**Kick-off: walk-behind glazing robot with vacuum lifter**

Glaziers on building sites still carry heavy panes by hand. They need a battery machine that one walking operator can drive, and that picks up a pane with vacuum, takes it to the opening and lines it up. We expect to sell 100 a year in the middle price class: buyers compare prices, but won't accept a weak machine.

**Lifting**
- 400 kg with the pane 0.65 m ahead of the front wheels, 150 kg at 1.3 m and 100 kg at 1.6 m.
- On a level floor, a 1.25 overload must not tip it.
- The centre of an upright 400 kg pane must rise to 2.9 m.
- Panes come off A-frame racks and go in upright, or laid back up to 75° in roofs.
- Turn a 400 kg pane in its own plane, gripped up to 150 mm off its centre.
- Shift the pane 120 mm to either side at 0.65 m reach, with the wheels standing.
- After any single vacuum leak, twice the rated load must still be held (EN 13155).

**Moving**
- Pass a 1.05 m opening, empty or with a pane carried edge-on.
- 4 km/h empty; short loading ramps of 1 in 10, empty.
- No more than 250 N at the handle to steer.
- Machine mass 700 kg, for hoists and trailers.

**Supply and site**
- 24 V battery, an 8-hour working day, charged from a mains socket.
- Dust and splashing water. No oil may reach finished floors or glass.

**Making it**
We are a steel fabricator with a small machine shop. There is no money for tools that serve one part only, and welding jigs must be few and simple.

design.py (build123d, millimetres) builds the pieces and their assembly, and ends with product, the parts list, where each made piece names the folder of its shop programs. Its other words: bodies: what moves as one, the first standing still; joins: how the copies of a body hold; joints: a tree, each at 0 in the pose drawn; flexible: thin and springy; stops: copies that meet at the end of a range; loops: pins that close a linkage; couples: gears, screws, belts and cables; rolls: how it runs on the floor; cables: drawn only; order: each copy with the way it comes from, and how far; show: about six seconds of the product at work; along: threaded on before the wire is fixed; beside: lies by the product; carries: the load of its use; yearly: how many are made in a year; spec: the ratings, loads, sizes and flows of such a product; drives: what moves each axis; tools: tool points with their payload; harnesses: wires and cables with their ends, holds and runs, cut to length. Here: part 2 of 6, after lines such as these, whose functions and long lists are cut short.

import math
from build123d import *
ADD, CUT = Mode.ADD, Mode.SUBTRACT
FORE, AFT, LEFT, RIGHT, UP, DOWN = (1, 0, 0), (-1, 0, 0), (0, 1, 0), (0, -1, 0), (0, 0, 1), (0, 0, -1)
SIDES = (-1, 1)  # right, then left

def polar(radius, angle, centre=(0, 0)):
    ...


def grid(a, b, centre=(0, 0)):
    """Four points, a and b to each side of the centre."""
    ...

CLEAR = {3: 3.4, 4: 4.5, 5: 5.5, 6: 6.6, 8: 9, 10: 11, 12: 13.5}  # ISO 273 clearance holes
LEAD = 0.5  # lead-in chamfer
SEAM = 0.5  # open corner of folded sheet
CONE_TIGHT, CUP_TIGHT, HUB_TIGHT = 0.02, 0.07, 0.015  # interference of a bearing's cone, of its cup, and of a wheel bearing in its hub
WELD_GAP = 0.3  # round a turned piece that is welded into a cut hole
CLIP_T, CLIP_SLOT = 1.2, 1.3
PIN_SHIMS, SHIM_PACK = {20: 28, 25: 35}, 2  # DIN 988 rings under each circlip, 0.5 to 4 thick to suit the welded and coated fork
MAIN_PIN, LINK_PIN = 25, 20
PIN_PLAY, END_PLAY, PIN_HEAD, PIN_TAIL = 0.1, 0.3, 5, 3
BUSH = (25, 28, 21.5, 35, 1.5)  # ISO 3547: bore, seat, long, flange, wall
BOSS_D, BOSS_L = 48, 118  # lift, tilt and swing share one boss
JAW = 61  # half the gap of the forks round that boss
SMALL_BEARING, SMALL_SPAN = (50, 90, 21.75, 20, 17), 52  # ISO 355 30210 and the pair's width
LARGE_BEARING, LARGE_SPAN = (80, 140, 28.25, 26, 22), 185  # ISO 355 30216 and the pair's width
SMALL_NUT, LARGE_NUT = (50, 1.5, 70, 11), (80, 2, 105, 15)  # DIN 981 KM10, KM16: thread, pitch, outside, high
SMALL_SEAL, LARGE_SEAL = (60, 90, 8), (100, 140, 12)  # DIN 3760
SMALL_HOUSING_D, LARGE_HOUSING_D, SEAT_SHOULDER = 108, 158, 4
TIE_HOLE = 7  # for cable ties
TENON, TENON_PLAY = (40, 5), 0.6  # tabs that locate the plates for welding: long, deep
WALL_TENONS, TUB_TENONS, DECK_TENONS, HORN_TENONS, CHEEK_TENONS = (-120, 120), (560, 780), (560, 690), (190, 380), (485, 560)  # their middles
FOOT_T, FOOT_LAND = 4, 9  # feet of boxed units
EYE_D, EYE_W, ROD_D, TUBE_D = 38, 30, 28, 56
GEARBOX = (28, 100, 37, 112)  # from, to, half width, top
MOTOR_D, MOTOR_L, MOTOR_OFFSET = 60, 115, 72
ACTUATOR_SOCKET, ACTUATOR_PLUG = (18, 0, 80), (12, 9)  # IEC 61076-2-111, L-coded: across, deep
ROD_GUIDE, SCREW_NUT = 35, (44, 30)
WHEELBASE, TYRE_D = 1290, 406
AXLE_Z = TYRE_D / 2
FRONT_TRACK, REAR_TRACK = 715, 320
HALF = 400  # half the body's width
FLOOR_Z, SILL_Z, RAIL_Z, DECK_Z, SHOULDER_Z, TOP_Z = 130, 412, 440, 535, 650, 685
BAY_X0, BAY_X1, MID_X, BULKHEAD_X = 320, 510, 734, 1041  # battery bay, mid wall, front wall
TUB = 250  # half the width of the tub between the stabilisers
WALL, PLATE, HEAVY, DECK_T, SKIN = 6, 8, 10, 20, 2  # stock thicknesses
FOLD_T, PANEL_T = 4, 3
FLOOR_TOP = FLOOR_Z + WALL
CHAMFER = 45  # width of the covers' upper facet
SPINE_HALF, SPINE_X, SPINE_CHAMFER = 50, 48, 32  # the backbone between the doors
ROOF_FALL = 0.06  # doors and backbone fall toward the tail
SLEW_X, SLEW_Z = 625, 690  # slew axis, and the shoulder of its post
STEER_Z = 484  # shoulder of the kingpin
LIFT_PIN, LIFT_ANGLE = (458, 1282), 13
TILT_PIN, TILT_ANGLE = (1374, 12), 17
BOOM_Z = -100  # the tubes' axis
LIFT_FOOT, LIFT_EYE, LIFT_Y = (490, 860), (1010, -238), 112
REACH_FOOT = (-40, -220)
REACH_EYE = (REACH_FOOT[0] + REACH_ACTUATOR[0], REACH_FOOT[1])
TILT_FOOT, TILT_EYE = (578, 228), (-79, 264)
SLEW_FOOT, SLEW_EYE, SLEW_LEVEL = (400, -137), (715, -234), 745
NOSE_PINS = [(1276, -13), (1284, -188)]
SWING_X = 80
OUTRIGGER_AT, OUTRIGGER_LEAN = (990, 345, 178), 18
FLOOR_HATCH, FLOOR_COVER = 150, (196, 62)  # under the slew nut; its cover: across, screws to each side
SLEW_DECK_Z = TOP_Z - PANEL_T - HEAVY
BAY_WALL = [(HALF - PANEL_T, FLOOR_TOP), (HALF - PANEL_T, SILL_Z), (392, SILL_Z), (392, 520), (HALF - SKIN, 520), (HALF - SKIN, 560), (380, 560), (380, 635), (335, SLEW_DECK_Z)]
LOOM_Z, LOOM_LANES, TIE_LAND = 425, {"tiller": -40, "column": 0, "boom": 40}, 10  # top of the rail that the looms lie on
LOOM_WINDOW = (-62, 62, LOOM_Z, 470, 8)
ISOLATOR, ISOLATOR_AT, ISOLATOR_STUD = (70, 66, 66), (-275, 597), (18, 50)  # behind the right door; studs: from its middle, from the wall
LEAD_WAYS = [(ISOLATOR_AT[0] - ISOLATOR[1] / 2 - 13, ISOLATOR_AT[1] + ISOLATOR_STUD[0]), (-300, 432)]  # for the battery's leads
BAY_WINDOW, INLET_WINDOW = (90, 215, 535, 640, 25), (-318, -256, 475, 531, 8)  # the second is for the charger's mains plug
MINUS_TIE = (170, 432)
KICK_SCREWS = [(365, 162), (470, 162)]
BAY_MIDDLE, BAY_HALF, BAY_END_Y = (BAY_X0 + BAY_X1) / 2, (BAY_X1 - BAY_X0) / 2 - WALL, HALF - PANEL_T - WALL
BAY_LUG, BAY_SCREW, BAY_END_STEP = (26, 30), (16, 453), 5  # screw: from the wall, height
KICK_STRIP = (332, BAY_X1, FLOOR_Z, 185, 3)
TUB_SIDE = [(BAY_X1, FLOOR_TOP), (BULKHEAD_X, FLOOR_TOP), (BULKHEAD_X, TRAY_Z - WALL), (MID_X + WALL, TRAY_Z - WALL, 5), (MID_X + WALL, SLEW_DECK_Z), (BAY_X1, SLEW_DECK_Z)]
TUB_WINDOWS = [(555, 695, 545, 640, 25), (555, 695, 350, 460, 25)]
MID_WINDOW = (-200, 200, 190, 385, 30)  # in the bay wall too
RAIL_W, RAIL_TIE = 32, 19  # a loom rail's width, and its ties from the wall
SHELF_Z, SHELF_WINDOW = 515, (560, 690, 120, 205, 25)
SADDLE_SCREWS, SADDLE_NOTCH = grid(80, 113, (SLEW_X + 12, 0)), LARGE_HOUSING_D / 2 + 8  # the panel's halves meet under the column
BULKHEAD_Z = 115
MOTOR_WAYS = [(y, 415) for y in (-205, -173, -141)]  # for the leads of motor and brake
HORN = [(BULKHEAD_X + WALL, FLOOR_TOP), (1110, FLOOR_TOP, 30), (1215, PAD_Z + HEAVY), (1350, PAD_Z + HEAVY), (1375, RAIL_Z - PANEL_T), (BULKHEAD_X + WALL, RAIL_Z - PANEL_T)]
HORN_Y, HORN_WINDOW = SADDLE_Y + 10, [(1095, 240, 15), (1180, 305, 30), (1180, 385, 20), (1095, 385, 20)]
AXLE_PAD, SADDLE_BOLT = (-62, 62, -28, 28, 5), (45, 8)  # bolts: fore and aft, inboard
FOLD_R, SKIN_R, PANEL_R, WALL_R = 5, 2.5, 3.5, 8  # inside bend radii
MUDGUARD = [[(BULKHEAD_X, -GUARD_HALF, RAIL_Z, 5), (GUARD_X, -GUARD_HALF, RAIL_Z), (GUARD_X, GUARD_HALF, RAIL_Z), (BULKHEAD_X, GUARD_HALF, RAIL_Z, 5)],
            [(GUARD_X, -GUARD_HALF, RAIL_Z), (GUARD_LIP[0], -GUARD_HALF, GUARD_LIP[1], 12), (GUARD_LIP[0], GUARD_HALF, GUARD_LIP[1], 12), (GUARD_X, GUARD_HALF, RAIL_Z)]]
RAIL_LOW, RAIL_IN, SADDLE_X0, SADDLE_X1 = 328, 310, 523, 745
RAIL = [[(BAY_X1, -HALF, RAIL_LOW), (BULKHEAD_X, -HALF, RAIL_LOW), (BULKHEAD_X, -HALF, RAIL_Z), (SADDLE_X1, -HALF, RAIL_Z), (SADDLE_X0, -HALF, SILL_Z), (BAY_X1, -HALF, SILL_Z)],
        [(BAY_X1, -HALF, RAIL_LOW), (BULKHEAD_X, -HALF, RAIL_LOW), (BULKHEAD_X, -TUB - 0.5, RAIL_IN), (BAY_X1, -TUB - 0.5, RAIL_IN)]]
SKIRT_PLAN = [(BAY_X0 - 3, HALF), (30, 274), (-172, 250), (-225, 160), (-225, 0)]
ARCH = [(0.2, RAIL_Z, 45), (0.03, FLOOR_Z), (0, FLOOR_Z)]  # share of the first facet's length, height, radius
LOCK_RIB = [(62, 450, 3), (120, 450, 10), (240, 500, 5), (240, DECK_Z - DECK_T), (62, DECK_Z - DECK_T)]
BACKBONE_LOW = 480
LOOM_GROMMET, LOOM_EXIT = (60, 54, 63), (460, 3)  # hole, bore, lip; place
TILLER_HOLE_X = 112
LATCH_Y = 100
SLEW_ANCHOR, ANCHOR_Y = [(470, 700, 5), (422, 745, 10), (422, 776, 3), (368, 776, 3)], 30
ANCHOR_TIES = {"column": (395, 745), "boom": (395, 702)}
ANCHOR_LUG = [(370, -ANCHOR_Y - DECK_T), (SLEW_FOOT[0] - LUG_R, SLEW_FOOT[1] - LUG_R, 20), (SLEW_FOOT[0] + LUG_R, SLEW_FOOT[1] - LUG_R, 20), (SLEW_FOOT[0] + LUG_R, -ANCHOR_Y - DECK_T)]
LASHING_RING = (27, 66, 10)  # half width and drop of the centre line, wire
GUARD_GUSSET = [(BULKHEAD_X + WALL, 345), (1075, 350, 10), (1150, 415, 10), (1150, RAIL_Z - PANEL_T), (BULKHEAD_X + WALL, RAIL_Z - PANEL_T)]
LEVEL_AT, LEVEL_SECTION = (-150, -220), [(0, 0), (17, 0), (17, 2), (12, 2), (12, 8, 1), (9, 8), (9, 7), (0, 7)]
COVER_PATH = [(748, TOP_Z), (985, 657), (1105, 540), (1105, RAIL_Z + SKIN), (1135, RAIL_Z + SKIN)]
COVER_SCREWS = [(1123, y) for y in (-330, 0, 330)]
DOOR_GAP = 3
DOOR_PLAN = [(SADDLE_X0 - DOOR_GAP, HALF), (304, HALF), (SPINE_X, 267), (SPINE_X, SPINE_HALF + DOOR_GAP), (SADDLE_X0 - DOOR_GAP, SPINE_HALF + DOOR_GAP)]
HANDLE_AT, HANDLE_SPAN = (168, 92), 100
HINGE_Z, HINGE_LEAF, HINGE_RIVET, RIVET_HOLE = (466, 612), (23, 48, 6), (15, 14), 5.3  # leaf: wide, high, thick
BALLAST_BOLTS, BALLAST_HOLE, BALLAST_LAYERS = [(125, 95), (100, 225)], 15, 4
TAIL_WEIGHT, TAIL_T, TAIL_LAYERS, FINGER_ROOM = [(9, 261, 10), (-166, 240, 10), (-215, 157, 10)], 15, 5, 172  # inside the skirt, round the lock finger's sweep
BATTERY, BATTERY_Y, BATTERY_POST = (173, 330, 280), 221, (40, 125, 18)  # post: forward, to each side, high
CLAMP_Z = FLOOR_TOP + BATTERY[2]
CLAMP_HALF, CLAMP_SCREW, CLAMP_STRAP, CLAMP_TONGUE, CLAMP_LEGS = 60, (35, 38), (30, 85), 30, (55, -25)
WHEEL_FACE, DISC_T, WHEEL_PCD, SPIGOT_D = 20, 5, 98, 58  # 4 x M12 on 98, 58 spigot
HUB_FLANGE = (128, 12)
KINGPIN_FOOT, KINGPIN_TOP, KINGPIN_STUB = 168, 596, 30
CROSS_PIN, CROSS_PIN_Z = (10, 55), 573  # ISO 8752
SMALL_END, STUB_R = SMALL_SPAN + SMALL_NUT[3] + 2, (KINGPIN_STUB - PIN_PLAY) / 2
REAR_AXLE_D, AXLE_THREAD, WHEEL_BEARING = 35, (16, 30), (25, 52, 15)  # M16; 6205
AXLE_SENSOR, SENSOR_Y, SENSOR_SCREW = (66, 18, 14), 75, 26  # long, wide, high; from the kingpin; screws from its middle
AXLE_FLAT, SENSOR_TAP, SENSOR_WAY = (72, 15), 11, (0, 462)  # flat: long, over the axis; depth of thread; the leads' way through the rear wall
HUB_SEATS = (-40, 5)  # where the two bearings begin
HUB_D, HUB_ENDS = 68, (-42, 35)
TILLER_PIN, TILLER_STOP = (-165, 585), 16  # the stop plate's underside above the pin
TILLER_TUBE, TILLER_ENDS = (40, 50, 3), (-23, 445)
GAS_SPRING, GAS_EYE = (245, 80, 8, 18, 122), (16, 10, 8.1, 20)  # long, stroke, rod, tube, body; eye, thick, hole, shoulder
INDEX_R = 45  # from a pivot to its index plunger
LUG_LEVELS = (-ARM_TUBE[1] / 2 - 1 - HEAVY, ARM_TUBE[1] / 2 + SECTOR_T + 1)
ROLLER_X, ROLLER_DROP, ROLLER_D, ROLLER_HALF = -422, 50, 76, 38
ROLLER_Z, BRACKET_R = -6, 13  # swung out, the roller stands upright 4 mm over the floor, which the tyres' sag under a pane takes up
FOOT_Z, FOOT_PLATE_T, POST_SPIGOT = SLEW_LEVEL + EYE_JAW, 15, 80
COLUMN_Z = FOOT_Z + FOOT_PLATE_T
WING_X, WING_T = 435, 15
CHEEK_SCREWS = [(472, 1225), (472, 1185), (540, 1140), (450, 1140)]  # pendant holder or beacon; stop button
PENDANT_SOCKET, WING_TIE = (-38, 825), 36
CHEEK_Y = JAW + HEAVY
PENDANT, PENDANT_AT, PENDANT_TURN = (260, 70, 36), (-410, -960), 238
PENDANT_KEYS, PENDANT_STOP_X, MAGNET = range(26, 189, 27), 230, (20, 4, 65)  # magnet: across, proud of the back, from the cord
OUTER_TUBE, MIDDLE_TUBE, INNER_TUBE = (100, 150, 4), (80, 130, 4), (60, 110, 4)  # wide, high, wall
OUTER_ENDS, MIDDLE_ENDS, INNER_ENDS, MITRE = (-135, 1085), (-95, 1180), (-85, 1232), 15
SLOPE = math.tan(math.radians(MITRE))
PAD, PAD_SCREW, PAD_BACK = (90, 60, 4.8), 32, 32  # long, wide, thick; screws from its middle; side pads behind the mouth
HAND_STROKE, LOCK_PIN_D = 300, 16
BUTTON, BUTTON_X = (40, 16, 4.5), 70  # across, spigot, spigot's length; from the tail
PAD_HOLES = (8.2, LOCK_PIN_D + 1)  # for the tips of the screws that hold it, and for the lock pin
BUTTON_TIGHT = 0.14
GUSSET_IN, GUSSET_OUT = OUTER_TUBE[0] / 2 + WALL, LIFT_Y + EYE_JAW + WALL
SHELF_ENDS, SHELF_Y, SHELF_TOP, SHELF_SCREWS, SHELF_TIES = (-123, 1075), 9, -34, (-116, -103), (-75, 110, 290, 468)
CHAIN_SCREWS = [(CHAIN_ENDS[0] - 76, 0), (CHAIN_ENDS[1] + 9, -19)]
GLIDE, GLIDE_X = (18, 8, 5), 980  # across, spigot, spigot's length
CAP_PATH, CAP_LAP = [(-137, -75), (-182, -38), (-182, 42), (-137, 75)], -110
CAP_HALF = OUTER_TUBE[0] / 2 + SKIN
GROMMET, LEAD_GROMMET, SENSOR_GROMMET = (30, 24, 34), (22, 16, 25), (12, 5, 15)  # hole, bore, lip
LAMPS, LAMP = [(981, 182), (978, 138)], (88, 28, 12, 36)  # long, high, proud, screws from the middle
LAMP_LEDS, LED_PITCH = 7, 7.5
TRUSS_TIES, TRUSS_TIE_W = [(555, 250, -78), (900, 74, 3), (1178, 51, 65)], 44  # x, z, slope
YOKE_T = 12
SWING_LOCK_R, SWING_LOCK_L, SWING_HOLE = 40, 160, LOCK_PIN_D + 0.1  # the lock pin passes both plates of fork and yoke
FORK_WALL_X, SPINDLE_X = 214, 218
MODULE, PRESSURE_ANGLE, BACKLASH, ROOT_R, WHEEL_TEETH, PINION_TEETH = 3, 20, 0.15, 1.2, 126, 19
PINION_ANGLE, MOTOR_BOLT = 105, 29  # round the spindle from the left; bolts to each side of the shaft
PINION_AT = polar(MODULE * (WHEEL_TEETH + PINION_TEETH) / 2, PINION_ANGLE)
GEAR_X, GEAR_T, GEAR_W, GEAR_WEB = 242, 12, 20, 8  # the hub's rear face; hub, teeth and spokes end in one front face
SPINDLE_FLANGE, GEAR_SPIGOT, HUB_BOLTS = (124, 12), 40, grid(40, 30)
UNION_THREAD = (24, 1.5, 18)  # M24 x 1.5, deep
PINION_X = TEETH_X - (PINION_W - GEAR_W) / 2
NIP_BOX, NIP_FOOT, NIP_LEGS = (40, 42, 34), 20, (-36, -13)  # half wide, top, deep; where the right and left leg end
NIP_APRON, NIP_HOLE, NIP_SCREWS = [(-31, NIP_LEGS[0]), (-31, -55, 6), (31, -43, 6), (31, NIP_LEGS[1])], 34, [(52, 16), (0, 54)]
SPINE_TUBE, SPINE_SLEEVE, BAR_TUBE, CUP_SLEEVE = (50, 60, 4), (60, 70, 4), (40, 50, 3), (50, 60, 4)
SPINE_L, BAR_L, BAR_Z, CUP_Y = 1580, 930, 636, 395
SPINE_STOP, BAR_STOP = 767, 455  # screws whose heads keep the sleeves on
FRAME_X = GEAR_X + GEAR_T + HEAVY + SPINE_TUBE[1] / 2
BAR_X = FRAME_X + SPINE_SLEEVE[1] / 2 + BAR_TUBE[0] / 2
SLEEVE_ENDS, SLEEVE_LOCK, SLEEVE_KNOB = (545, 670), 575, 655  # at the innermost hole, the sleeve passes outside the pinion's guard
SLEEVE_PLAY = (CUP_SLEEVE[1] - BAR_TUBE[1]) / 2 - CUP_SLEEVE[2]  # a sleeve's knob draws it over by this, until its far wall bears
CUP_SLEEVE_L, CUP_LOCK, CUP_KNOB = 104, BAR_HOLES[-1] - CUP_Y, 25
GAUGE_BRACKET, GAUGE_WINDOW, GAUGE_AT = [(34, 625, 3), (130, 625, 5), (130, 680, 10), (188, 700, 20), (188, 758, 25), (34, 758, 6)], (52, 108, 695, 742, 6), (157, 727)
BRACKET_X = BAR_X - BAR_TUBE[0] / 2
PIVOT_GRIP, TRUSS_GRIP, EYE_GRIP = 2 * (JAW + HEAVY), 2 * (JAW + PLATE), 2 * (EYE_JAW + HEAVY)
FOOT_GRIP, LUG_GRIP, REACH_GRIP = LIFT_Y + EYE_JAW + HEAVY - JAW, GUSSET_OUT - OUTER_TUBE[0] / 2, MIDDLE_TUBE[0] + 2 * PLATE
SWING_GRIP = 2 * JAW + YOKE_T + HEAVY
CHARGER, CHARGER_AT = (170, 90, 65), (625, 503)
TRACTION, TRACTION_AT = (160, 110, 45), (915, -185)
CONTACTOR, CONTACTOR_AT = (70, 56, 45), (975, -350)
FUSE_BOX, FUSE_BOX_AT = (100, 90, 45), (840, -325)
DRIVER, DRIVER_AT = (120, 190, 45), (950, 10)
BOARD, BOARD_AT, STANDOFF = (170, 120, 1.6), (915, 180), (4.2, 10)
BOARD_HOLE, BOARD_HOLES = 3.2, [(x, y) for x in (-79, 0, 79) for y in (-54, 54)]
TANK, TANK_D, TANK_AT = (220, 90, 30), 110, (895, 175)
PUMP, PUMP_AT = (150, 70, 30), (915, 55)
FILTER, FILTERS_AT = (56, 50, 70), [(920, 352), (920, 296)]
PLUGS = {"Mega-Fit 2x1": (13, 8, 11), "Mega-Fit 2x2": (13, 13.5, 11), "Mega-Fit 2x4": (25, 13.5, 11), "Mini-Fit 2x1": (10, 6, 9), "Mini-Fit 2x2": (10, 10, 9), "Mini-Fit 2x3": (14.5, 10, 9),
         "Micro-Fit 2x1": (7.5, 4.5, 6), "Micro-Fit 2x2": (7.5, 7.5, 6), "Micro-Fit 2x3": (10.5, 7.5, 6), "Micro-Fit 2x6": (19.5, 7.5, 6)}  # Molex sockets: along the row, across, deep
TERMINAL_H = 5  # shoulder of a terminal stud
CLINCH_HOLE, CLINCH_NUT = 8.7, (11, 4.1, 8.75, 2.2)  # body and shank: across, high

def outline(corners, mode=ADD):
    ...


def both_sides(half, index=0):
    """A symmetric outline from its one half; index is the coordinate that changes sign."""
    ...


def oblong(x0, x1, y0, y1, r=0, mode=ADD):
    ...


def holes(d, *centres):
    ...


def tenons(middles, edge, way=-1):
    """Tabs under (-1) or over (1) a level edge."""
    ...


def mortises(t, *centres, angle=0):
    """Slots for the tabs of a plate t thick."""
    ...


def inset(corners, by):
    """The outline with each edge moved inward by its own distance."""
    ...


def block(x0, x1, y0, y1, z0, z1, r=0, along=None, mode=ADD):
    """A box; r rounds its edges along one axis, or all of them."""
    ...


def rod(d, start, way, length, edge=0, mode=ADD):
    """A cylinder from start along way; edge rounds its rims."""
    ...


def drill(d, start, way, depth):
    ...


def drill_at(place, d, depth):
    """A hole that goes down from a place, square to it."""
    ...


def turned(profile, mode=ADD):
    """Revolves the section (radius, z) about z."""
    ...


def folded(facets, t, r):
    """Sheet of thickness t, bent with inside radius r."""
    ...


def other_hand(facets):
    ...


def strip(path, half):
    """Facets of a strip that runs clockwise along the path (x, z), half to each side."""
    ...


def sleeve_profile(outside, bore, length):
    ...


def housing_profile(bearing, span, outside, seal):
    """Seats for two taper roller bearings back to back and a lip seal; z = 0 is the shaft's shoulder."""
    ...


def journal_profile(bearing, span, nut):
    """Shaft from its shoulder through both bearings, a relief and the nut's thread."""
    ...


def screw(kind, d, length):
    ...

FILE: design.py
def actuator_case(size, foot_pin=LINK_PIN):
    """Rear eye at the origin, tube along x, motor toward z."""
    _, stroke, end = size
    x0, x1, half, top = GEARBOX
    with BuildPart() as part:
        rod(EYE_D, (0, -EYE_W / 2, 0), LEFT, EYE_W)
        block(0, x0, -EYE_W / 2, EYE_W / 2, -EYE_D / 2, EYE_D / 2)
        block(x0, x0 + 22, -half + 2, half - 2, -half + 2, top - 2, 10)  # gear cover
        block(x0 + 12, x1, -half, half, -half, top, 14, Axis.X)
        rod(TUBE_D, (x1, 0, 0), FORE, end - x1 - 5)
        for x in (x1 - 5, end - 30):
            rod(TUBE_D + 3, (x, 0, 0), FORE, 30, 1)  # tube socket and wiper cap
        rod(MOTOR_D, (x1, 0, MOTOR_OFFSET), FORE, MOTOR_L - 10)
        rod(MOTOR_D + 4, (x1 + MOTOR_L - 24, 0, MOTOR_OFFSET), FORE, 24, 5)  # brush cap
        rod(18, ACTUATOR_SOCKET, FORE, x0 - ACTUATOR_SOCKET[0])
        drill(ACTUATOR_PLUG[0], ACTUATOR_SOCKET, FORE, ACTUATOR_PLUG[1])
        drill(foot_pin, (0, -EYE_W / 2, 0), LEFT, EYE_W)
        drill(ROD_D + 0.2, (end, 0, 0), AFT, ROD_GUIDE)
        drill(SCREW_NUT[0] + 0.2, (end - ROD_GUIDE, 0, 0), AFT, stroke + SCREW_NUT[1])
    return part.part


def actuator_rod(size):
    """Front eye at the origin; the screw's nut is at the inner end."""
    closed, stroke, end = size
    length = closed - end + ROD_GUIDE + stroke + SCREW_NUT[1]
    with BuildPart() as part:
        rod(EYE_D, (0, -EYE_W / 2, 0), LEFT, EYE_W)
        rod(ROD_D, (0, 0, 0), AFT, length)
        rod(SCREW_NUT[0], (-length, 0, 0), FORE, SCREW_NUT[1])
        drill(LINK_PIN, (0, -EYE_W / 2, 0), LEFT, EYE_W)
    return part.part


def footed_case(size):
    """A boxed unit on a foot plate with a screw hole at each end."""
    long, wide, high = size
    block(-long / 2 - 2 * FOOT_LAND, long / 2 + 2 * FOOT_LAND, -wide / 2, wide / 2, 0, FOOT_T, 5, Axis.Z)
    block(-long / 2, long / 2, 1 - wide / 2, wide / 2 - 1, FOOT_T, high, 5, Axis.Z)
    for x, y in foot_holes(size, (0, 0)):
        drill(CLEAR[6], (x, y, 0), UP, FOOT_T)


def foot_holes(size, at):
    return [(at[0] + s * (size[0] / 2 + FOOT_LAND), at[1]) for s in SIDES]


# Places
HERE = Location()


def level(z, x=0, y=0):
    return Location((x, y, z))


def side(s, y, t):
    """A plate drawn in (x, z), standing from y to y + t out on side s."""
    return Location((0, y + t if s > 0 else -y, 0), (90, 0, 0))


def across(x):
    """A plate drawn in (y, z), with its rear face at x."""
    return Plane.YZ.offset(x).location


def facing(at, way, x_dir=None):
    return Plane(at, x_dir=x_dir, z_dir=way).location


def point(frame, x, y, z):
    return tuple(round(v, 4) for v in (frame * Pos(x, y, z)).position)


def heading(frame, way):
    return tuple(round(v, 6) for v in (frame * Pos(*way)).position - frame.position)


def on_side(at, y):
    return (at[0], y, at[1])


def between(a, b, toward, at_end=False):
    """Origin on pin a (or b), x from a to b, z as near to toward as it can lie."""
    x = (Vector(b) - Vector(a)).normalized()
    return facing(b if at_end else a, Vector(toward) - x * x.dot(Vector(toward)), x)


def copies(piece, places):
    return [place * piece for place in places]


# Frames of the links, and what follows from the sizes
BOOM = Location(on_side(LIFT_PIN, 0), (0, -LIFT_ANGLE, 0))
TUBES = BOOM * level(BOOM_Z)
HEAD = BOOM * Location(on_side(TILT_PIN, 0), (0, TILT_ANGLE, 0))
KINGPIN = level(STEER_Z)
POST = facing((SLEW_X, 0, SLEW_Z), DOWN, FORE)
SPINDLE = HEAD * facing((SPINDLE_X, 0, 0), AFT, LEFT)
TILLER = Location(on_side(TILLER_PIN, 0))
STABILISER = {s: Location((OUTRIGGER_AT[0], s * OUTRIGGER_AT[1], OUTRIGGER_AT[2]), (-s * OUTRIGGER_LEAN, 0, 0)) for s in SIDES}
CASTOR = Location((ROLLER_X, 0, ROLLER_Z), (0, OUTRIGGER_LEAN, 0))
FRONT_WHEELS = [facing((WHEELBASE, s * FRONT_TRACK / 2, AXLE_Z), (0, s, 0), FORE) for s in SIDES]
REAR_WHEELS = [facing((0, s * REAR_TRACK / 2, AXLE_Z), (0, s, 0), FORE) for s in SIDES]
AXLE_SENSORS = [level(AXLE_Z + AXLE_FLAT[1], 0, s * SENSOR_Y) for s in SIDES]
OVER = Rot(180, 0, 0)
BAY_LUGS = [facing((BAY_MIDDLE + t * (BAY_HALF - BAY_SCREW[0]), s * BAY_END_Y, BAY_SCREW[1]), (0, -s, 0), (t, 0, 0)) for s in SIDES for t in SIDES]
DECK_EDGE = [(*c, WALL_R) for c in inset(SKIRT_PLAN + [(BAY_X0, 0)], [WALL] * 4 + [0, 0])[:4]]
SKIRT = [[(*a, DECK_Z), (*a, RAIL_Z), (*b, RAIL_Z), (*b, DECK_Z)] for a, b in zip(SKIRT_PLAN, SKIRT_PLAN[1:])]
SKIRT[0][1:2] = [(*[a + (b - a) * share for a, b in zip(*SKIRT_PLAN[:2])], *rest) for share, *rest in ARCH[::-1]]


def roof(x, z=TOP_Z):
    """Height at x of what lies at z beside the saddle panel."""
    return z - ROOF_FALL * (SADDLE_X0 - DOOR_GAP - x)


BACKBONE_PATH = [(SPINE_X, DECK_Z), (SPINE_X, roof(SPINE_X, SHOULDER_Z))] + [(x, roof(x)) for x in (SPINE_X + SPINE_CHAMFER, BAY_X1 - WALL - SEAM)]
BACKBONE_WEB = inset([BACKBONE_PATH[0], (*BACKBONE_PATH[1], FOLD_R), (*BACKBONE_PATH[2], FOLD_R), (BAY_X1 - WALL, roof(BAY_X1 - WALL)), (BAY_X1 - WALL, BACKBONE_LOW), (BAY_X0 + WALL, BACKBONE_LOW), (BAY_X0 + WALL, DECK_Z)], [FOLD_T] * 3 + [0] * 4)


def on_roof(x, y):
    return facing((x, y, roof(x)), (-ROOF_FALL, 0, 1), (1, 0, ROOF_FALL))


LATCHES = [facing((SPINE_X + SPINE_CHAMFER / 2, s * LATCH_Y, (BACKBONE_PATH[1][1] + BACKBONE_PATH[2][1]) / 2), (BACKBONE_PATH[1][1] - BACKBONE_PATH[2][1], 0, SPINE_CHAMFER), (0, s, 0)) for s in SIDES]
SADDLE_SIDE = [[(SADDLE_X0, HALF - CHAMFER, TOP_Z), (SADDLE_X1, HALF - CHAMFER, TOP_Z), (SADDLE_X1, HALF, SHOULDER_Z), (SADDLE_X0, HALF, SHOULDER_Z)],
               [(SADDLE_X0, HALF, SHOULDER_Z), (SADDLE_X1, HALF, SHOULDER_Z), (SADDLE_X1, HALF, RAIL_Z + 1), (SADDLE_X0, HALF, SILL_Z + 1)]]
SADDLE_TOP = [(SADDLE_X0, SEAM), (SLEW_X - SADDLE_NOTCH, SEAM), *[(SLEW_X + s * SADDLE_NOTCH, SADDLE_NOTCH, 80) for s in SIDES], (SLEW_X + SADDLE_NOTCH, SEAM), (SADDLE_X1, SEAM), (SADDLE_X1, HALF - CHAMFER), (SADDLE_X0, HALF - CHAMFER)]
SADDLE = [[(x, y, TOP_Z, *r) for x, y, *r in SADDLE_TOP]] + SADDLE_SIDE


def cover_facets():
    """Roof, bonnet, nose and foot; each side hangs on a facet parallel to the roof's edge."""
    (x0, z0), (x1, z1), (x2, z2), (_, z3), _ = COVER_PATH
    fall, bonnet, edge = (z0 - z1) / (x1 - x0), (z1 - z2) / (x2 - x1), HALF - CHAMFER
    run = (TOP_Z - SHOULDER_Z) / (bonnet - fall)
    peak = (x1 + run, HALF, z1 - run * bonnet)
    left = [[(x0, edge, z0), (x1, edge, z1), peak, (x0, HALF, SHOULDER_Z)],
            [(x0, HALF, SHOULDER_Z), peak, (x2, HALF, z2), (x2, HALF, z3), (x2 - 40, HALF, RAIL_Z), (x0, HALF, RAIL_Z, 4)]]
    return strip(COVER_PATH[:2], edge) + [both_sides([(x1, edge, z1), peak, (x2, HALF, z2)], 1)] + left + other_hand(left) + strip(COVER_PATH[2:], HALF)


COVER = cover_facets()


def door_facets():
    top = [(*c, roof(c[0])) for c in inset(DOOR_PLAN, [CHAMFER, CHAMFER, SPINE_CHAMFER, 0, 0])]
    shoulder, hem = [(*c, roof(c[0], SHOULDER_Z)) for c in DOOR_PLAN], [(*c, DECK_Z + DOOR_GAP) for c in DOOR_PLAN]
    walls = [[shoulder[k], shoulder[k + 1], hem[k + 1], hem[k]] for k in range(3)]
    notch, sill = BAY_X0 + WALL + DOOR_GAP, SILL_Z + DOOR_GAP
    walls[0][3:] = [(notch, HALF, DECK_Z + DOOR_GAP, 2), (notch, HALF, sill, 12), (*DOOR_PLAN[0], sill, 12)]
    return [top] + [[top[k], top[k + 1], shoulder[k + 1], shoulder[k]] for k in range(3)] + walls


def hinge_rivets(leaf, sides=SIDES):
    """Rivets of the fixed (1) or the moving (-1) leaves."""
    return [(HINGE_X + leaf * HINGE_RIVET[0], s * HALF, z + t * HINGE_RIVET[1]) for s in sides for z in HINGE_Z for t in SIDES]


DOOR = door_facets()
HANDLES = [on_roof(HANDLE_AT[0], s * HANDLE_AT[1]) for s in SIDES]
HINGE_X, HINGE_Y = SADDLE_X0 - DOOR_GAP / 2, HALF + HINGE_LEAF[2]
HINGES = [facing((HINGE_X, s * HINGE_Y, z), (0, s, 0), FORE) for s in SIDES for z in HINGE_Z]


def hinge_leaf(way):
    """The fixed leaf (1) has the pin and two knuckles, the moving leaf (-1) the knuckle between them."""
    wide, high, t = HINGE_LEAF
    with BuildPart() as part:
        block(way * (t + 0.5), way * wide, -high / 2, high / 2, -t, 0)
        for y0, y1 in [(-high / 2, -high / 4), (high / 4, high / 2)] if way > 0 else [(0.2 - high / 4, high / 4 - 0.2)]:
            rod(2 * t, (0, y0, 0), LEFT, y1 - y0)
            block(0, way * (t + 1), y0, y1, -t, 0)
        rod(t if way > 0 else t + 0.1, (0, -high / 2, 0), LEFT, high, mode=ADD if way > 0 else CUT)
        for s in SIDES:
            drill(RIVET_HOLE, (way * HINGE_RIVET[0], s * HINGE_RIVET[1], 0), DOWN, t)
            drill(10, (way * HINGE_RIVET[0], s * HINGE_RIVET[1], 0), DOWN, t / 2)
    return part.part


def rivet(grip):
    with BuildPart() as part:
        turned([(0, 2.8), (4.4, 2.8, 2.7), (4.4, 0), (2.5, 0), (2.5, -grip), (4.4, -grip), (4.4, -grip - 2.8, 2.7), (0, -grip - 2.8)])
    return part.part


WEIGHT_LEVELS = [level(DECK_Z - DECK_T - (k + 1) * TAIL_T) for k in range(TAIL_LAYERS)]
BALLAST_TOPS = [level(DECK_Z + BALLAST_LAYERS * DECK_T, x, s * y) for s in SIDES for x, y in BALLAST_BOLTS]


def clamp_facets():
    (x0, x1), (up, down), t = CLAMP_STRAP, CLAMP_LEGS, PANEL_T
    end, front = BATTERY[1] / 2 + t, BATTERY[0] + t
    top = both_sides([(t, -CLAMP_HALF, t), (x0, -CLAMP_HALF, t, 3), (x0, -end, t), (x1, -end, t), (x1, -CLAMP_TONGUE, t, 8), (front, -CLAMP_TONGUE, t)], 1)
    return [top] + [[top[k - 1], top[k], (*top[k][:2], z, 6), (*top[k - 1][:2], z, 6)] for k, z in ((3, down), (9, down), (6, down), (0, up))]


CLAMP = clamp_facets()
STUDS = [polar(WHEEL_PCD / 2, 20 + 90 * k) for k in range(4)]
KINGPIN_SECTION = [(0, KINGPIN_FOOT - STEER_Z), (SMALL_SEAL[0] / 2 - 1, KINGPIN_FOOT - STEER_Z), (SMALL_SEAL[0] / 2, KINGPIN_FOOT - STEER_Z + 1), (SMALL_SEAL[0] / 2, 0), *journal_profile(SMALL_BEARING, SMALL_SPAN, SMALL_NUT),
                   (STUB_R, SMALL_END), (STUB_R, KINGPIN_TOP - STEER_Z - 1), (STUB_R - 1, KINGPIN_TOP - STEER_Z), (0, KINGPIN_TOP - STEER_Z)]
KINGPIN_HOLES = [(REAR_AXLE_D, SMALL_SEAL[0], AXLE_Z - STEER_Z), (CROSS_PIN[0], KINGPIN_STUB, CROSS_PIN_Z - STEER_Z)]  # size, through, height


def axle_section():
    r, seat, shoulder, end = REAR_AXLE_D / 2, WHEEL_BEARING[0] / 2, REAR_TRACK / 2 + HUB_SEATS[0], REAR_TRACK / 2 + HUB_SEATS[1] + WHEEL_BEARING[2] - 1
    thread, tip = AXLE_THREAD[0] / 2, end + AXLE_THREAD[1]
    half = [(r, shoulder - 1.5), (r - 1.5, shoulder), (seat, shoulder), (seat, end - 1), (seat - 1, end), (thread, end), (thread, tip - 1.5), (thread - 1.5, tip), (0, tip)]
    return [(x, -z) for x, z in half[::-1]] + half


REAR_AXLE_SECTION = axle_section()


def hub_section():
    seat, (z0, z1), back = (WHEEL_BEARING[1] - HUB_TIGHT) / 2, HUB_ENDS, WHEEL_FACE - HUB_FLANGE[1]
    return [(seat + LEAD, z0), (HUB_D / 2 - 1, z0), (HUB_D / 2, z0 + 1), (HUB_D / 2, back), (HUB_FLANGE[0] / 2, back), (HUB_FLANGE[0] / 2, WHEEL_FACE), (SPIGOT_D / 2, WHEEL_FACE), (SPIGOT_D / 2, z1 - 1), (SPIGOT_D / 2 - 1, z1),
            (seat + LEAD, z1), (seat, z1 - LEAD), (seat, HUB_SEATS[1]), (seat - 3, HUB_SEATS[1]), (seat - 3, HUB_SEATS[0] + WHEEL_BEARING[2]), (seat, HUB_SEATS[0] + WHEEL_BEARING[2]), (seat, z0 + LEAD)]


HUB_SECTION = hub_section()


def bearing_pair(shaft, bearing, span):
    return [shaft * level(bearing[2]) * OVER, shaft * level(span - bearing[2])]


SMALL_PAIRS = bearing_pair(KINGPIN, SMALL_BEARING, SMALL_SPAN) + bearing_pair(SPINDLE, SMALL_BEARING, SMALL_SPAN)


def lip_seal(size):
    r, seat, wide = size[0] / 2, size[1] / 2, size[2]
    with BuildPart() as part:
        turned([(r + 2, 0), (seat, 0), (seat, wide), (seat - 2, wide), (seat - 2, 2), (r + 4, 2), (r + 3, wide - 1), (r, wide - 1), (r, wide - 2)])
    return part.part


def gas_eye(x, way):
    eye, t, hole, end = GAS_EYE
    rod(eye, (x, 0, -t / 2), UP, t)
    block(x, x + way * (end - 3), -0.4 * eye, 0.4 * eye, -t / 2, t / 2)
    rod(0.9 * eye, (x + way * end, 0, 0), (-way, 0, 0), 3)
    drill(hole, (x, 0, -t / 2), UP, t)


TILLER_TOP = TILLER * level(TILLER_ENDS[1])


def handed(s, z, t):
    """A plate of the right stabiliser, turned over on the left."""
    return STABILISER[s] * (level(z) if s < 0 else level(z + t) * OVER)


POST_SECTION = [(0, SLEW_Z - COLUMN_Z), (POST_SPIGOT / 2 - 3, SLEW_Z - COLUMN_Z), (POST_SPIGOT / 2, SLEW_Z - COLUMN_Z + 3), (POST_SPIGOT / 2, SLEW_Z - FOOT_Z), (LARGE_SEAL[0] / 2, SLEW_Z - FOOT_Z), (LARGE_SEAL[0] / 2, -1), (LARGE_SEAL[0] / 2 - 1, 0),
                *journal_profile(LARGE_BEARING, LARGE_SPAN, LARGE_NUT), (0, LARGE_SPAN + LARGE_NUT[3] + 2)]

BEACON = facing((CHEEK_SCREWS[0][0], CHEEK_Y, (CHEEK_SCREWS[0][1] + CHEEK_SCREWS[1][1]) / 2), LEFT, UP)
STOP_STATION = facing(((CHEEK_SCREWS[2][0] + CHEEK_SCREWS[3][0]) / 2, CHEEK_Y, CHEEK_SCREWS[2][1]), LEFT, FORE)
SOCKET = facing((WING_X, *PENDANT_SOCKET), AFT, LEFT)
PENDANT_PLACE = Location(PENDANT_AT, PENDANT_TURN) * level(MAGNET[1])


def side_screws(end):
    """Screws of a side pad, (x, z) from the tubes' axis, along the slanted mouth."""
    return [polar(s * PAD_SCREW, 90 + MITRE, (end - PAD_BACK, 0)) for s in SIDES]


def flat_pad_x(section, end, s):
    """Middle of the lower (-1) or upper (1) pad in a mouth."""
    return end - s * SLOPE * section[1] / 2 - PAD[0] / 2 - 5


def mouth_holes(section, end):
    wide, high, wall = section
    for s in SIDES:
        for at in side_screws(end):
            drill(CLEAR[8], on_side(at, s * wide / 2), (0, -s, 0), wall)
        for t in SIDES:
            drill(CLEAR[8], (flat_pad_x(section, end, s) + t * PAD_SCREW, 0, s * high / 2), (0, 0, -s), wall)


def button_places(section, tail):
    """Right, left, lower and upper button at a tube's tail."""
    return [facing((tail + BUTTON_X, s * section[0] / 2, 0), (0, s, 0)) for s in SIDES] + [facing((tail + BUTTON_X, 0, s * section[1] / 2), (0, 0, s)) for s in SIDES]


LOAD_BUTTONS = [level(MIDDLE_TUBE[1] / 2, MIDDLE_ENDS[0] + BUTTON_X + k * (BUTTON[0] + 2)) for k in (-1, 1, 2)]  # share the upward thrust of the extended stage
MOUTHS = [(OUTER_TUBE, OUTER_ENDS[1]), (MIDDLE_TUBE, MIDDLE_ENDS[1])]
LOCK_X = MIDDLE_ENDS[1] - PAD_BACK
STOP_BUTTON = level(INNER_TUBE[1] / 2, flat_pad_x(*MOUTHS[1], 1) - PAD[0] / 2 - HAND_STROKE - BUTTON[0] / 2)  # meets the upper pad at full extension


def pad(t):
    with BuildPart() as part:
        with BuildSketch():
            RectangleRounded(*PAD[:2], 4)
            holes(PAD_HOLES[0], (-PAD_SCREW, 0), (PAD_SCREW, 0))
            holes(PAD_HOLES[1], (0, 0))
        extrude(amount=t)
    return part.part


def button_profile(size, high):
    """An acetal button; its spigot is pressed in, and the face that it slides on keeps it there."""
    r, spigot, long = size[0] / 2, (size[1] + BUTTON_TIGHT) / 2, size[2]
    return [(0, -long), (spigot - LEAD, -long), (spigot, LEAD - long), (spigot, 0), (r, 0), (r, high - 1), (r - 1, high), (0, high)]


BUTTON_SECTION = button_profile(BUTTON, PAD[2])
PAD_STRAPS = [TUBES * facing((flat_pad_x(tube, end, s), 0, s * tube[1] / 2), (0, 0, s), FORE) for tube, end in MOUTHS for s in SIDES]
PAD_WASHERS = [TUBES * facing(on_side(at, s * (tube[0] / 2 + PLATE)), (0, s, 0)) for tube, end in MOUTHS for s in SIDES for at in side_screws(end)]
PAD_SEATS = [TUBES * place for tube, end in MOUTHS for place in [facing((end - PAD_BACK, s * (tube[0] / 2 - tube[2]), 0), (0, -s, 0), (-SLOPE, 0, 1)) for s in SIDES]
             + [facing((flat_pad_x(tube, end, s), 0, s * (tube[1] / 2 - tube[2])), (0, 0, -s), FORE) for s in SIDES]]
BUTTON_SEATS = [TUBES * place for place in button_places(MIDDLE_TUBE, MIDDLE_ENDS[0]) + button_places(INNER_TUBE, INNER_ENDS[0]) + [STOP_BUTTON] + LOAD_BUTTONS]
BOSS_SECTION = sleeve_profile(BOSS_D, BUSH[1], BOSS_L)
BOSS_SECTION[7:7] = [(BUSH[1] / 2, BOSS_L - BUSH[2]), (BUSH[1] / 2 - 1, BOSS_L - BUSH[2]), (BUSH[1] / 2 - 1, BUSH[2]), (BUSH[1] / 2, BUSH[2])]
BOSSES = [BOOM * facing((0, -BOSS_L / 2, 0), LEFT), HEAD * facing((0, -BOSS_L / 2, 0), LEFT), HEAD * level(-BOSS_L / 2, SWING_X)]
GLIDE_SECTION = button_profile(GLIDE, SHELF_TOP - WALL + INNER_TUBE[1] / 2 - INNER_TUBE[2] - 0.2)
CHAIN_CARRIER = TUBES * level(INNER_TUBE[1] / 2 - INNER_TUBE[2], CHAIN_SCREWS[1][0], SHELF_Y + CHAIN_SCREWS[1][1])
TAIL_CAP = [strip(CAP_PATH[k:k + 2], CAP_HALF)[0] for k in (1, 0, 2)]
TAIL_CAP += [[on_side(at, s * CAP_HALF) for at in CAP_PATH] + [(CAP_LAP, s * CAP_HALF, 55, 8), (CAP_LAP, s * CAP_HALF, -55, 8)] for s in SIDES]
CAP_ENTRY = facing(((CAP_PATH[0][0] + CAP_PATH[1][0]) / 2 + 3.6, 0, (CAP_PATH[0][1] + CAP_PATH[1][1]) / 2 - 2.96), (CAP_PATH[0][1] - CAP_PATH[1][1], 0, CAP_PATH[1][0] - CAP_PATH[0][0]))


def grommet(size, t):
    hole, bore, lip = (v / 2 for v in size)
    with BuildPart() as part:
        turned([(bore, 2.5, 1), (lip, 2.5, 2), (lip, 0), (hole, 0), (hole, -t), (lip, -t), (lip, -t - 2.5, 2), (bore, -t - 2.5, 1)])
    return part.part


TRUSS_BARS = [BOOM * Location((x, 0, z), (0, slope, 0)) for x, z, slope in TRUSS_TIES]


def marker_lamp():
    long, high, proud, screws = LAMP
    with BuildPart() as part:
        block(-long / 2, long / 2, -high / 2, high / 2, 0, 4, 8, Axis.Z)
        block(6 - screws, screws - 6, 2 - high / 2, high / 2 - 2, 0.5, proud, 3)
        for k in range(LAMP_LEDS):
            rod(5, ((k - (LAMP_LEDS - 1) / 2) * LED_PITCH, 0, proud - 2), UP, 3.5, 1)
        for s in SIDES:
            drill(CLEAR[4], (s * screws, 0, 0), UP, 4)
    return part.part


LAMP_PLACES = [BOOM * facing(on_side(at, -JAW - PLATE), RIGHT, FORE) for at in LAMPS]


def spindle_section():
    face, r, bore = SPINDLE_X - GEAR_X, SPINDLE_FLANGE[0] / 2, (UNION_THREAD[0] - UNION_THREAD[1]) / 2
    spigot, back, tip = (GEAR_SPIGOT - 0.05) / 2, face + SPINDLE_FLANGE[1], face - GEAR_T + 1
    return [(bore, tip), (spigot - 1, tip), (spigot, tip + 1), (spigot, face), (r, face), (r, back), (SMALL_SEAL[0] / 2, back), (SMALL_SEAL[0] / 2, 0), *journal_profile(SMALL_BEARING, SMALL_SPAN, SMALL_NUT),
            (UNION_THREAD[0] / 2, SMALL_END), (UNION_THREAD[0] / 2, SMALL_END - UNION_THREAD[2]), (bore, SMALL_END - UNION_THREAD[2])]


SPINDLE_SECTION = spindle_section()
PINION = HEAD * across(PINION_X) * Pos(*PINION_AT) * Rot(0, 0, PINION_ANGLE + 180 + (PINION_ANGLE * WHEEL_TEETH % 360 + 180) / PINION_TEETH)
WORM = HEAD * across(FORK_WALL_X) * Pos(*PINION_AT)


def guard_facets():
    half, top, deep = NIP_BOX
    face = [(*c[:2], deep, *c[2:]) for c in [(half, NIP_LEGS[1]), (half, top), (-half, top), (-half, NIP_LEGS[0]), *NIP_APRON]]
    legs = [[a, b, (*b[:2], SKIN), (*a[:2], SKIN)] for a, b in zip(face[:3], face[1:])]
    feet = [[a, b, (b[0] + x, b[1] + y, SKIN, 4), (a[0] + x, a[1] + y, SKIN, 4)] for (*_, a, b), (x, y) in zip(legs, [(NIP_FOOT, 0), (0, NIP_FOOT)])]
    return [face] + legs + feet


NIP_GUARD = guard_facets()
SPINE_SLEEVES = [HEAD * facing((FRAME_X, -SLEEVE_PLAY, 0), (v, 0, 0), (0, 0, v)) for v in SIDES]
CUP_SLEEVES = [HEAD * facing((BAR_X, s * CUP_Y, v * (BAR_Z - SLEEVE_PLAY)), (0, 0, -v), (0, s, 0)) for v in SIDES for s in SIDES]
CUPS = [HEAD * across(BAR_X + CUP_SLEEVE[0] / 2 + WALL) * Pos(s * CUP_Y, v * (BAR_Z - SLEEVE_PLAY)) for v in SIDES for s in SIDES]
SLEEVE_STOPS = [HEAD * facing((FRAME_X + SPINE_TUBE[1] / 2, 0, v * SPINE_STOP), FORE) for v in SIDES] + [HEAD * facing((BRACKET_X, s * BAR_STOP, v * BAR_Z), AFT) for v in SIDES for s in SIDES]


def sleeve_seats(on_spine, on_cup):
    """Outer faces of the bosses welded to the six sleeves."""
    return [p * facing((on_spine, SPINE_SLEEVE[0] / 2 + WALL, 0), LEFT) for p in SPINE_SLEEVES] + [p * level(CUP_SLEEVE[1] / 2 + WALL, on_cup) for p in CUP_SLEEVES]


LOCK_SEATS, KNOB_SEATS = sleeve_seats(SLEEVE_LOCK, CUP_LOCK), sleeve_seats(SLEEVE_KNOB, CUP_KNOB)
PLUNGERS = [STABILISER[s] * level(LUG_LEVELS[1] + HEAVY, -INDEX_R) for s in SIDES] + [latch * level(WALL) for latch in LATCHES] + LOCK_SEATS
SWING_LOCK = HEAD * level(JAW + YOKE_T, SWING_X + SWING_LOCK_R)
CUPS_TURNED = [cup * Rot(0, 0, 180 * (k < 2)) for k, cup in enumerate(CUPS)]  # elbows away from the hub
GAUGES = [HEAD * facing((BRACKET_X - PANEL_T, GAUGE_AT[0], v * GAUGE_AT[1]), AFT, LEFT) for v in SIDES]
LIFT_LINES = [(on_side(LIFT_FOOT, s * LIFT_Y), point(BOOM, *on_side(LIFT_EYE, s * LIFT_Y))) for s in SIDES]
REACH_LINE = (point(BOOM, *on_side(REACH_FOOT, 0)), point(BOOM, *on_side(REACH_EYE, 0)))
TILT_LINE = (point(BOOM, *on_side(TILT_FOOT, 0)), point(HEAD, *on_side(TILT_EYE, 0)))
SLEW_LINE = ((*SLEW_FOOT, SLEW_LEVEL), (*SLEW_EYE, SLEW_LEVEL))


def through(frame, at, grip):
    """A pin across the machine, with its head on the right."""
    return frame * facing(on_side(at, -grip / 2), RIGHT, FORE)


def far_faces(pins, grip):
    """Where the pins leave their shims."""
    return [pin * level(-grip - SHIM_PACK) for pin in pins]


PIVOT_PINS, SWING_PINS = [through(BOOM, (0, 0), PIVOT_GRIP)], [HEAD * level(JAW + YOKE_T, SWING_X)]
TRUSS_PINS = [through(BOOM, at, TRUSS_GRIP) for at in NOSE_PINS + [TILT_PIN, TILT_FOOT]]
EYE_PINS = [through(BOOM, REACH_FOOT, EYE_GRIP), through(HEAD, TILT_EYE, EYE_GRIP), level(SLEW_LEVEL + EYE_GRIP / 2, *SLEW_FOOT), level(COLUMN_Z, *SLEW_EYE)]
LUG_PINS = [BOOM * facing(on_side(LIFT_EYE, s * GUSSET_OUT), (0, s, 0)) for s in SIDES] + [STABILISER[s] * level(LUG_LEVELS[1] + HEAVY) for s in SIDES]
FOOT_PINS, REACH_PINS = [facing(on_side(LIFT_FOOT, s * (JAW + FOOT_GRIP)), (0, s, 0)) for s in SIDES], [through(BOOM, REACH_EYE, REACH_GRIP)]
LARGE_ENDS = far_faces(PIVOT_PINS, PIVOT_GRIP) + far_faces(SWING_PINS, SWING_GRIP) + far_faces(TRUSS_PINS, TRUSS_GRIP)
SMALL_ENDS = far_faces(EYE_PINS, EYE_GRIP) + far_faces(LUG_PINS, LUG_GRIP) + far_faces(FOOT_PINS, FOOT_GRIP) + far_faces(REACH_PINS, REACH_GRIP)
IN_GROOVE = level(-END_PLAY - (CLIP_SLOT + CLIP_T) / 2)
UNIT_SCREWS = [p for unit in [(TRACTION, TRACTION_AT), (CONTACTOR, CONTACTOR_AT), (FUSE_BOX, FUSE_BOX_AT), (DRIVER, DRIVER_AT), *[(FILTER, at) for at in FILTERS_AT]] for p in foot_holes(*unit)]
FLOOR_SCREWS = [p for size, (x, y) in [(TANK, TANK_AT), (PUMP, PUMP_AT)] for s in SIDES for p in foot_holes(size, (x, s * y))]
BOARD_POSTS = [(BOARD_AT[0] + x, BOARD_AT[1] + y) for x, y in BOARD_HOLES]


def terminals(size, places, d):
    for x, y in places.values():
        rod(2 * d, (x, y, size[2]), UP, TERMINAL_H)
        rod(d, (x, y, size[2]), UP, TERMINAL_H + 14)


def sockets(places):
    for plug, at, out, row in places.values():
        wide, high, deep = PLUGS[plug]
        with Locations(facing(at, out, row)):
            Box(wide, high, 2 * deep, mode=CUT)


CHARGER_PLACE = facing(on_side(CHARGER_AT, -TUB), RIGHT, FORE)
ISOLATOR_PLACE = facing((BAY_X1 - WALL, *ISOLATOR_AT), AFT, UP)


# Pieces
def make_floor():
    with BuildPart() as part:
        with BuildSketch():
            outline(both_sides([(BAY_X0, HALF - PANEL_T), (BAY_X1, HALF - PANEL_T), (BAY_X1, TUB), (BULKHEAD_X, TUB)], 1))
            holes(FLOOR_HATCH, (SLEW_X, 0))
            holes(6, *FLOOR_SCREWS, *grid(FLOOR_COVER[1], FLOOR_COVER[1], (SLEW_X, 0)))
            mortises(WALL, *[(x + WALL / 2, y) for x in (BAY_X0, BAY_X1 - WALL, MID_X) for y in WALL_TENONS], angle=90)
            mortises(WALL, *[(x, s * (TUB - WALL / 2)) for x in TUB_TENONS for s in SIDES])
        extrude(amount=WALL)
    return part.part


def make_rear_wall():
    with BuildPart() as part:
        with BuildSketch():
            oblong(WALL - HALF, HALF - WALL, FLOOR_TOP, DECK_Z - DECK_T)
            holes(6, *[(s * BATTERY_Y + t * CLAMP_SCREW[0], CLAMP_Z + CLAMP_SCREW[1]) for s in SIDES for t in SIDES])
            tenons(WALL_TENONS, FLOOR_TOP)
            holes(SENSOR_GROMMET[0], SENSOR_WAY)
        extrude(amount=WALL)
    return part.part


def make_bay_wall():
    """Front wall of the battery bay; the doors shut against its fingers."""
    with BuildPart() as part:
        with BuildSketch():
            outline(both_sides(BAY_WALL))
            oblong(*LOOM_WINDOW, mode=CUT)
            oblong(*MID_WINDOW, mode=CUT)
            oblong(*INLET_WINDOW, mode=CUT)
            holes(LEAD_GROMMET[0], *LEAD_WAYS)
            holes(TIE_HOLE, *grid(MINUS_TIE[0], TIE_LAND, (0, MINUS_TIE[1])))
            for s in SIDES:
                oblong(s * BAY_WINDOW[0], s * BAY_WINDOW[1], *BAY_WINDOW[2:], mode=CUT)
            tenons(WALL_TENONS, FLOOR_TOP)
            holes(6, *[(ISOLATOR_AT[0], ISOLATOR_AT[1] + z) for z, _ in foot_holes(ISOLATOR, (0, 0))])
        extrude(amount=WALL)
    return part.part


def make_bay_end():
    """Two screws behind the door hold it; with it off, the battery slides out sideways."""
    with BuildPart() as part:
        with BuildSketch():
            top = BAY_SCREW[1] + BAY_LUG[1] / 2
            with Locations((BAY_MIDDLE, 0)):
                outline(both_sides([(BAY_HALF - SEAM, FLOOR_TOP), (BAY_HALF - SEAM, SILL_Z + BAY_END_STEP), (BAY_HALF - BAY_END_STEP, SILL_Z + 3 * BAY_END_STEP), (BAY_HALF - BAY_END_STEP, top, 6)]))
                holes(6, *[(s * (BAY_HALF - BAY_SCREW[0]), BAY_SCREW[1]) for s in SIDES])
            holes(6, *KICK_SCREWS)
        extrude(amount=WALL)
    return part.part


def make_bay_lug():
    with BuildPart() as part:
        with BuildSketch():
            oblong(BAY_SCREW[0] - BAY_LUG[0], BAY_SCREW[0], -BAY_LUG[1] / 2, BAY_LUG[1] / 2, 3)
            holes(CLEAR[6], (0, 0))
        extrude(amount=HEAVY)
    return part.part


def make_bay_screw():
    return screw("ISO4762", 6, 16)


def make_floor_cover():
    with BuildPart() as part:
        with BuildSketch():
            Circle(FLOOR_COVER[0] / 2)
            holes(CLEAR[6], *grid(FLOOR_COVER[1], FLOOR_COVER[1]))
        extrude(amount=PANEL_T)
    return part.part


def make_floor_cover_screw():
    return screw("ISO7380", 6, 10)


def make_kick_strip():
    with BuildPart() as part:
        with BuildSketch():
            oblong(*KICK_STRIP)
            holes(CLEAR[6], *KICK_SCREWS)
        extrude(amount=PANEL_T)
    return part.part


def make_tub_side():
    with BuildPart() as part:
        with BuildSketch():
            outline(TUB_SIDE)
            for window in TUB_WINDOWS:
                oblong(*window, mode=CUT)
            holes(6, *foot_holes(CHARGER, CHARGER_AT))
            tenons(TUB_TENONS, FLOOR_TOP)
            tenons(DECK_TENONS, SLEW_DECK_Z, 1)
        extrude(amount=WALL)
    return part.part


def make_mid_wall():
    with BuildPart() as part:
        with BuildSketch():
            oblong(WALL - TUB, TUB - WALL, FLOOR_TOP, SLEW_DECK_Z)
            oblong(*MID_WINDOW, mode=CUT)
            oblong(*LOOM_WINDOW, mode=CUT)
            tenons(WALL_TENONS, FLOOR_TOP)
            for s in SIDES:
                oblong(s * BAY_WINDOW[0], s * BAY_WINDOW[1], *BAY_WINDOW[2:], mode=CUT)
        extrude(amount=WALL)
    return part.part


def make_loom_rail():
    """One stands on each wall; press and socket pass between them to the slew bearing."""
    with BuildPart() as part:
        with BuildSketch():
            oblong(0, RAIL_W, *LOOM_WINDOW[:2])
            holes(TIE_HOLE, *[(RAIL_TIE, y + s * TIE_LAND) for y in LOOM_LANES.values() for s in SIDES])
        extrude(amount=PANEL_T)
    return part.part


def make_slew_shelf():
    with BuildPart() as part:
        with BuildSketch():
            oblong(BAY_X1, MID_X, WALL - TUB, TUB - WALL)
            holes(LARGE_HOUSING_D + WELD_GAP, (SLEW_X, 0))
            x0, x1, y0, y1, r = SHELF_WINDOW
            for s in SIDES:
                oblong(x0, x1, s * y0, s * y1, r, CUT)
        extrude(amount=HEAVY)
    return part.part


def make_slew_deck():
    with BuildPart() as part:
        with BuildSketch():
            oblong(BAY_X1 - WALL, MID_X + WALL, -TUB, TUB, 3)
            holes(LARGE_HOUSING_D + WELD_GAP, (SLEW_X, 0))
            holes(6, *SADDLE_SCREWS)
            mortises(WALL, *[(x, s * (TUB - WALL / 2)) for x in DECK_TENONS for s in SIDES])
        extrude(amount=HEAVY)
    return part.part


def make_slew_housing():
    with BuildPart() as part:
        turned(housing_profile(LARGE_BEARING, LARGE_SPAN, LARGE_HOUSING_D, LARGE_SEAL[2]))
    return part.part


def make_bulkhead():
    with BuildPart() as part:
        with BuildSketch():
            outline(both_sides([(HALF, BULKHEAD_Z, 10), (HALF, RAIL_Z - PANEL_T)]))
            holes(LEAD_GROMMET[0], *MOTOR_WAYS)
            mortises(WALL, *[(s * (HORN_Y + WALL / 2), z) for s in SIDES for z in HORN_TENONS], angle=90)
            for s in SIDES:
                mortises(HEAVY, *[point(STABILISER[s], 0, 0, z + HEAVY / 2)[1:] for z in LUG_LEVELS], angle=-s * OUTRIGGER_LEAN)
        extrude(amount=WALL)
    return part.part


def make_axle_horn():
    with BuildPart() as part:
        with BuildSketch():
            outline(HORN)
            outline(HORN_WINDOW, CUT)
            for z in HORN_TENONS:
                oblong(HORN[0][0] - TENON[1], HORN[0][0], z - TENON[0] / 2, z + TENON[0] / 2)
        extrude(amount=WALL)
    return part.part


def make_axle_pad():
    with BuildPart() as part:
        with BuildSketch():
            oblong(*AXLE_PAD)
            holes(10, *[(s * SADDLE_BOLT[0], SADDLE_BOLT[1]) for s in SIDES])
        extrude(amount=HEAVY)
    return part.part


def make_mudguard():
    with BuildPart() as part:
        folded(MUDGUARD, PANEL_T, PANEL_R)
        for x, y in COVER_SCREWS:
            drill(CLINCH_HOLE, (x, y, RAIL_Z), DOWN, PANEL_T)
    return part.part


def make_right_rail():
    """Side of the body above the stabiliser's recess."""
    with BuildPart() as part:
        folded(RAIL, PANEL_T, PANEL_R)
    return part.part


def make_left_rail():
    with BuildPart() as part:
        mirror(make_right_rail(), Plane.XZ)
    return part.part


def make_rear_deck():
    with BuildPart() as part:
        with BuildSketch():
            outline(both_sides([(BAY_X0 + WALL, DECK_EDGE[0][1]), DECK_EDGE[0][:2], *DECK_EDGE[1:]], 1))
            holes(SMALL_HOUSING_D + WELD_GAP, (0, 0))
            holes(12, *[(x, s * y) for x, y in BALLAST_BOLTS for s in SIDES])
        extrude(amount=DECK_T)
    return part.part


def make_left_skirt():
    """Bumper round the rear deck, with the gusset of the wheel arch."""
    with BuildPart() as part:
        folded(SKIRT, WALL, WALL_R)
    return part.part


def make_right_skirt():
    with BuildPart() as part:
        mirror(make_left_skirt(), Plane.XZ)
    return part.part

def make_lock_rib():
    """Stiffens the deck and stops the steering at full lock."""
    with BuildPart() as part:
        with BuildSketch():
            outline(LOCK_RIB)
        extrude(amount=HEAVY)
    return part.part


def make_steering_housing():
    with BuildPart() as part:
        turned(housing_profile(SMALL_BEARING, SMALL_SPAN, SMALL_HOUSING_D, SMALL_SEAL[2]))
    return part.part


def make_backbone_web():
    with BuildPart() as part:
        with BuildSketch():
            outline(BACKBONE_WEB)
        extrude(amount=WALL)
    return part.part


def make_backbone_cap():
    with BuildPart() as part:
        folded(strip(BACKBONE_PATH, SPINE_HALF), FOLD_T, FOLD_R)
        drill_at(on_roof(*LOOM_EXIT), LOOM_GROMMET[0], FOLD_T)
        drill_at(on_roof(TILLER_HOLE_X, 0), LEAD_GROMMET[0], FOLD_T)
    return part.part


def make_slew_anchor():
    with BuildPart() as part:
        with BuildSketch():
            outline(SLEW_ANCHOR + [(c[0], roof(c[0])) for c in (SLEW_ANCHOR[-1], SLEW_ANCHOR[0])])
            holes(TIE_HOLE, *[(x, z + s * TIE_LAND) for x, z in ANCHOR_TIES.values() for s in SIDES])
        extrude(amount=DECK_T)
    return part.part


def make_anchor_lug():
    with BuildPart() as part:
        with BuildSketch():
            outline(ANCHOR_LUG)
            holes(LINK_PIN, SLEW_FOOT)
        extrude(amount=HEAVY)
    return part.part


def make_lashing_ring():
    with BuildPart() as part:
        half, drop, wire = LASHING_RING
        with BuildLine(Plane.XY.offset(wire * 0.7)) as path:
            FilletPolyline((0, 0), (half, 0), (half, -drop), (-half, -drop), (-half, 0), (-1, 0), radius=18)
        with BuildSketch(Plane(path.line @ 0, z_dir=path.line % 0)):
            Circle(wire / 2)
        sweep()
        block(-14, 14, -13, 13, 0, wire * 1.6, 4, Axis.X)
    return part.part


def make_guard_gusset():
    with BuildPart() as part:
        with BuildSketch():
            outline(GUARD_GUSSET)
        extrude(amount=WALL)
    return part.part


def make_spirit_level():
    with BuildPart() as part:
        turned(LEVEL_SECTION)
    return part.part


def make_left_saddle_panel():
    """With its two screws out, it slides off sideways together with the door."""
    with BuildPart() as part:
        folded(SADDLE, PANEL_T, PANEL_R)
        for x, y in SADDLE_SCREWS[1::2]:
            drill(CLEAR[6], (x, y, TOP_Z), DOWN, PANEL_T)
        for at in hinge_rivets(1, [1]):
            drill(RIVET_HOLE, at, RIGHT, PANEL_T)
    return part.part


def make_right_saddle_panel():
    with BuildPart() as part:
        mirror(make_left_saddle_panel(), Plane.XZ)
    return part.part
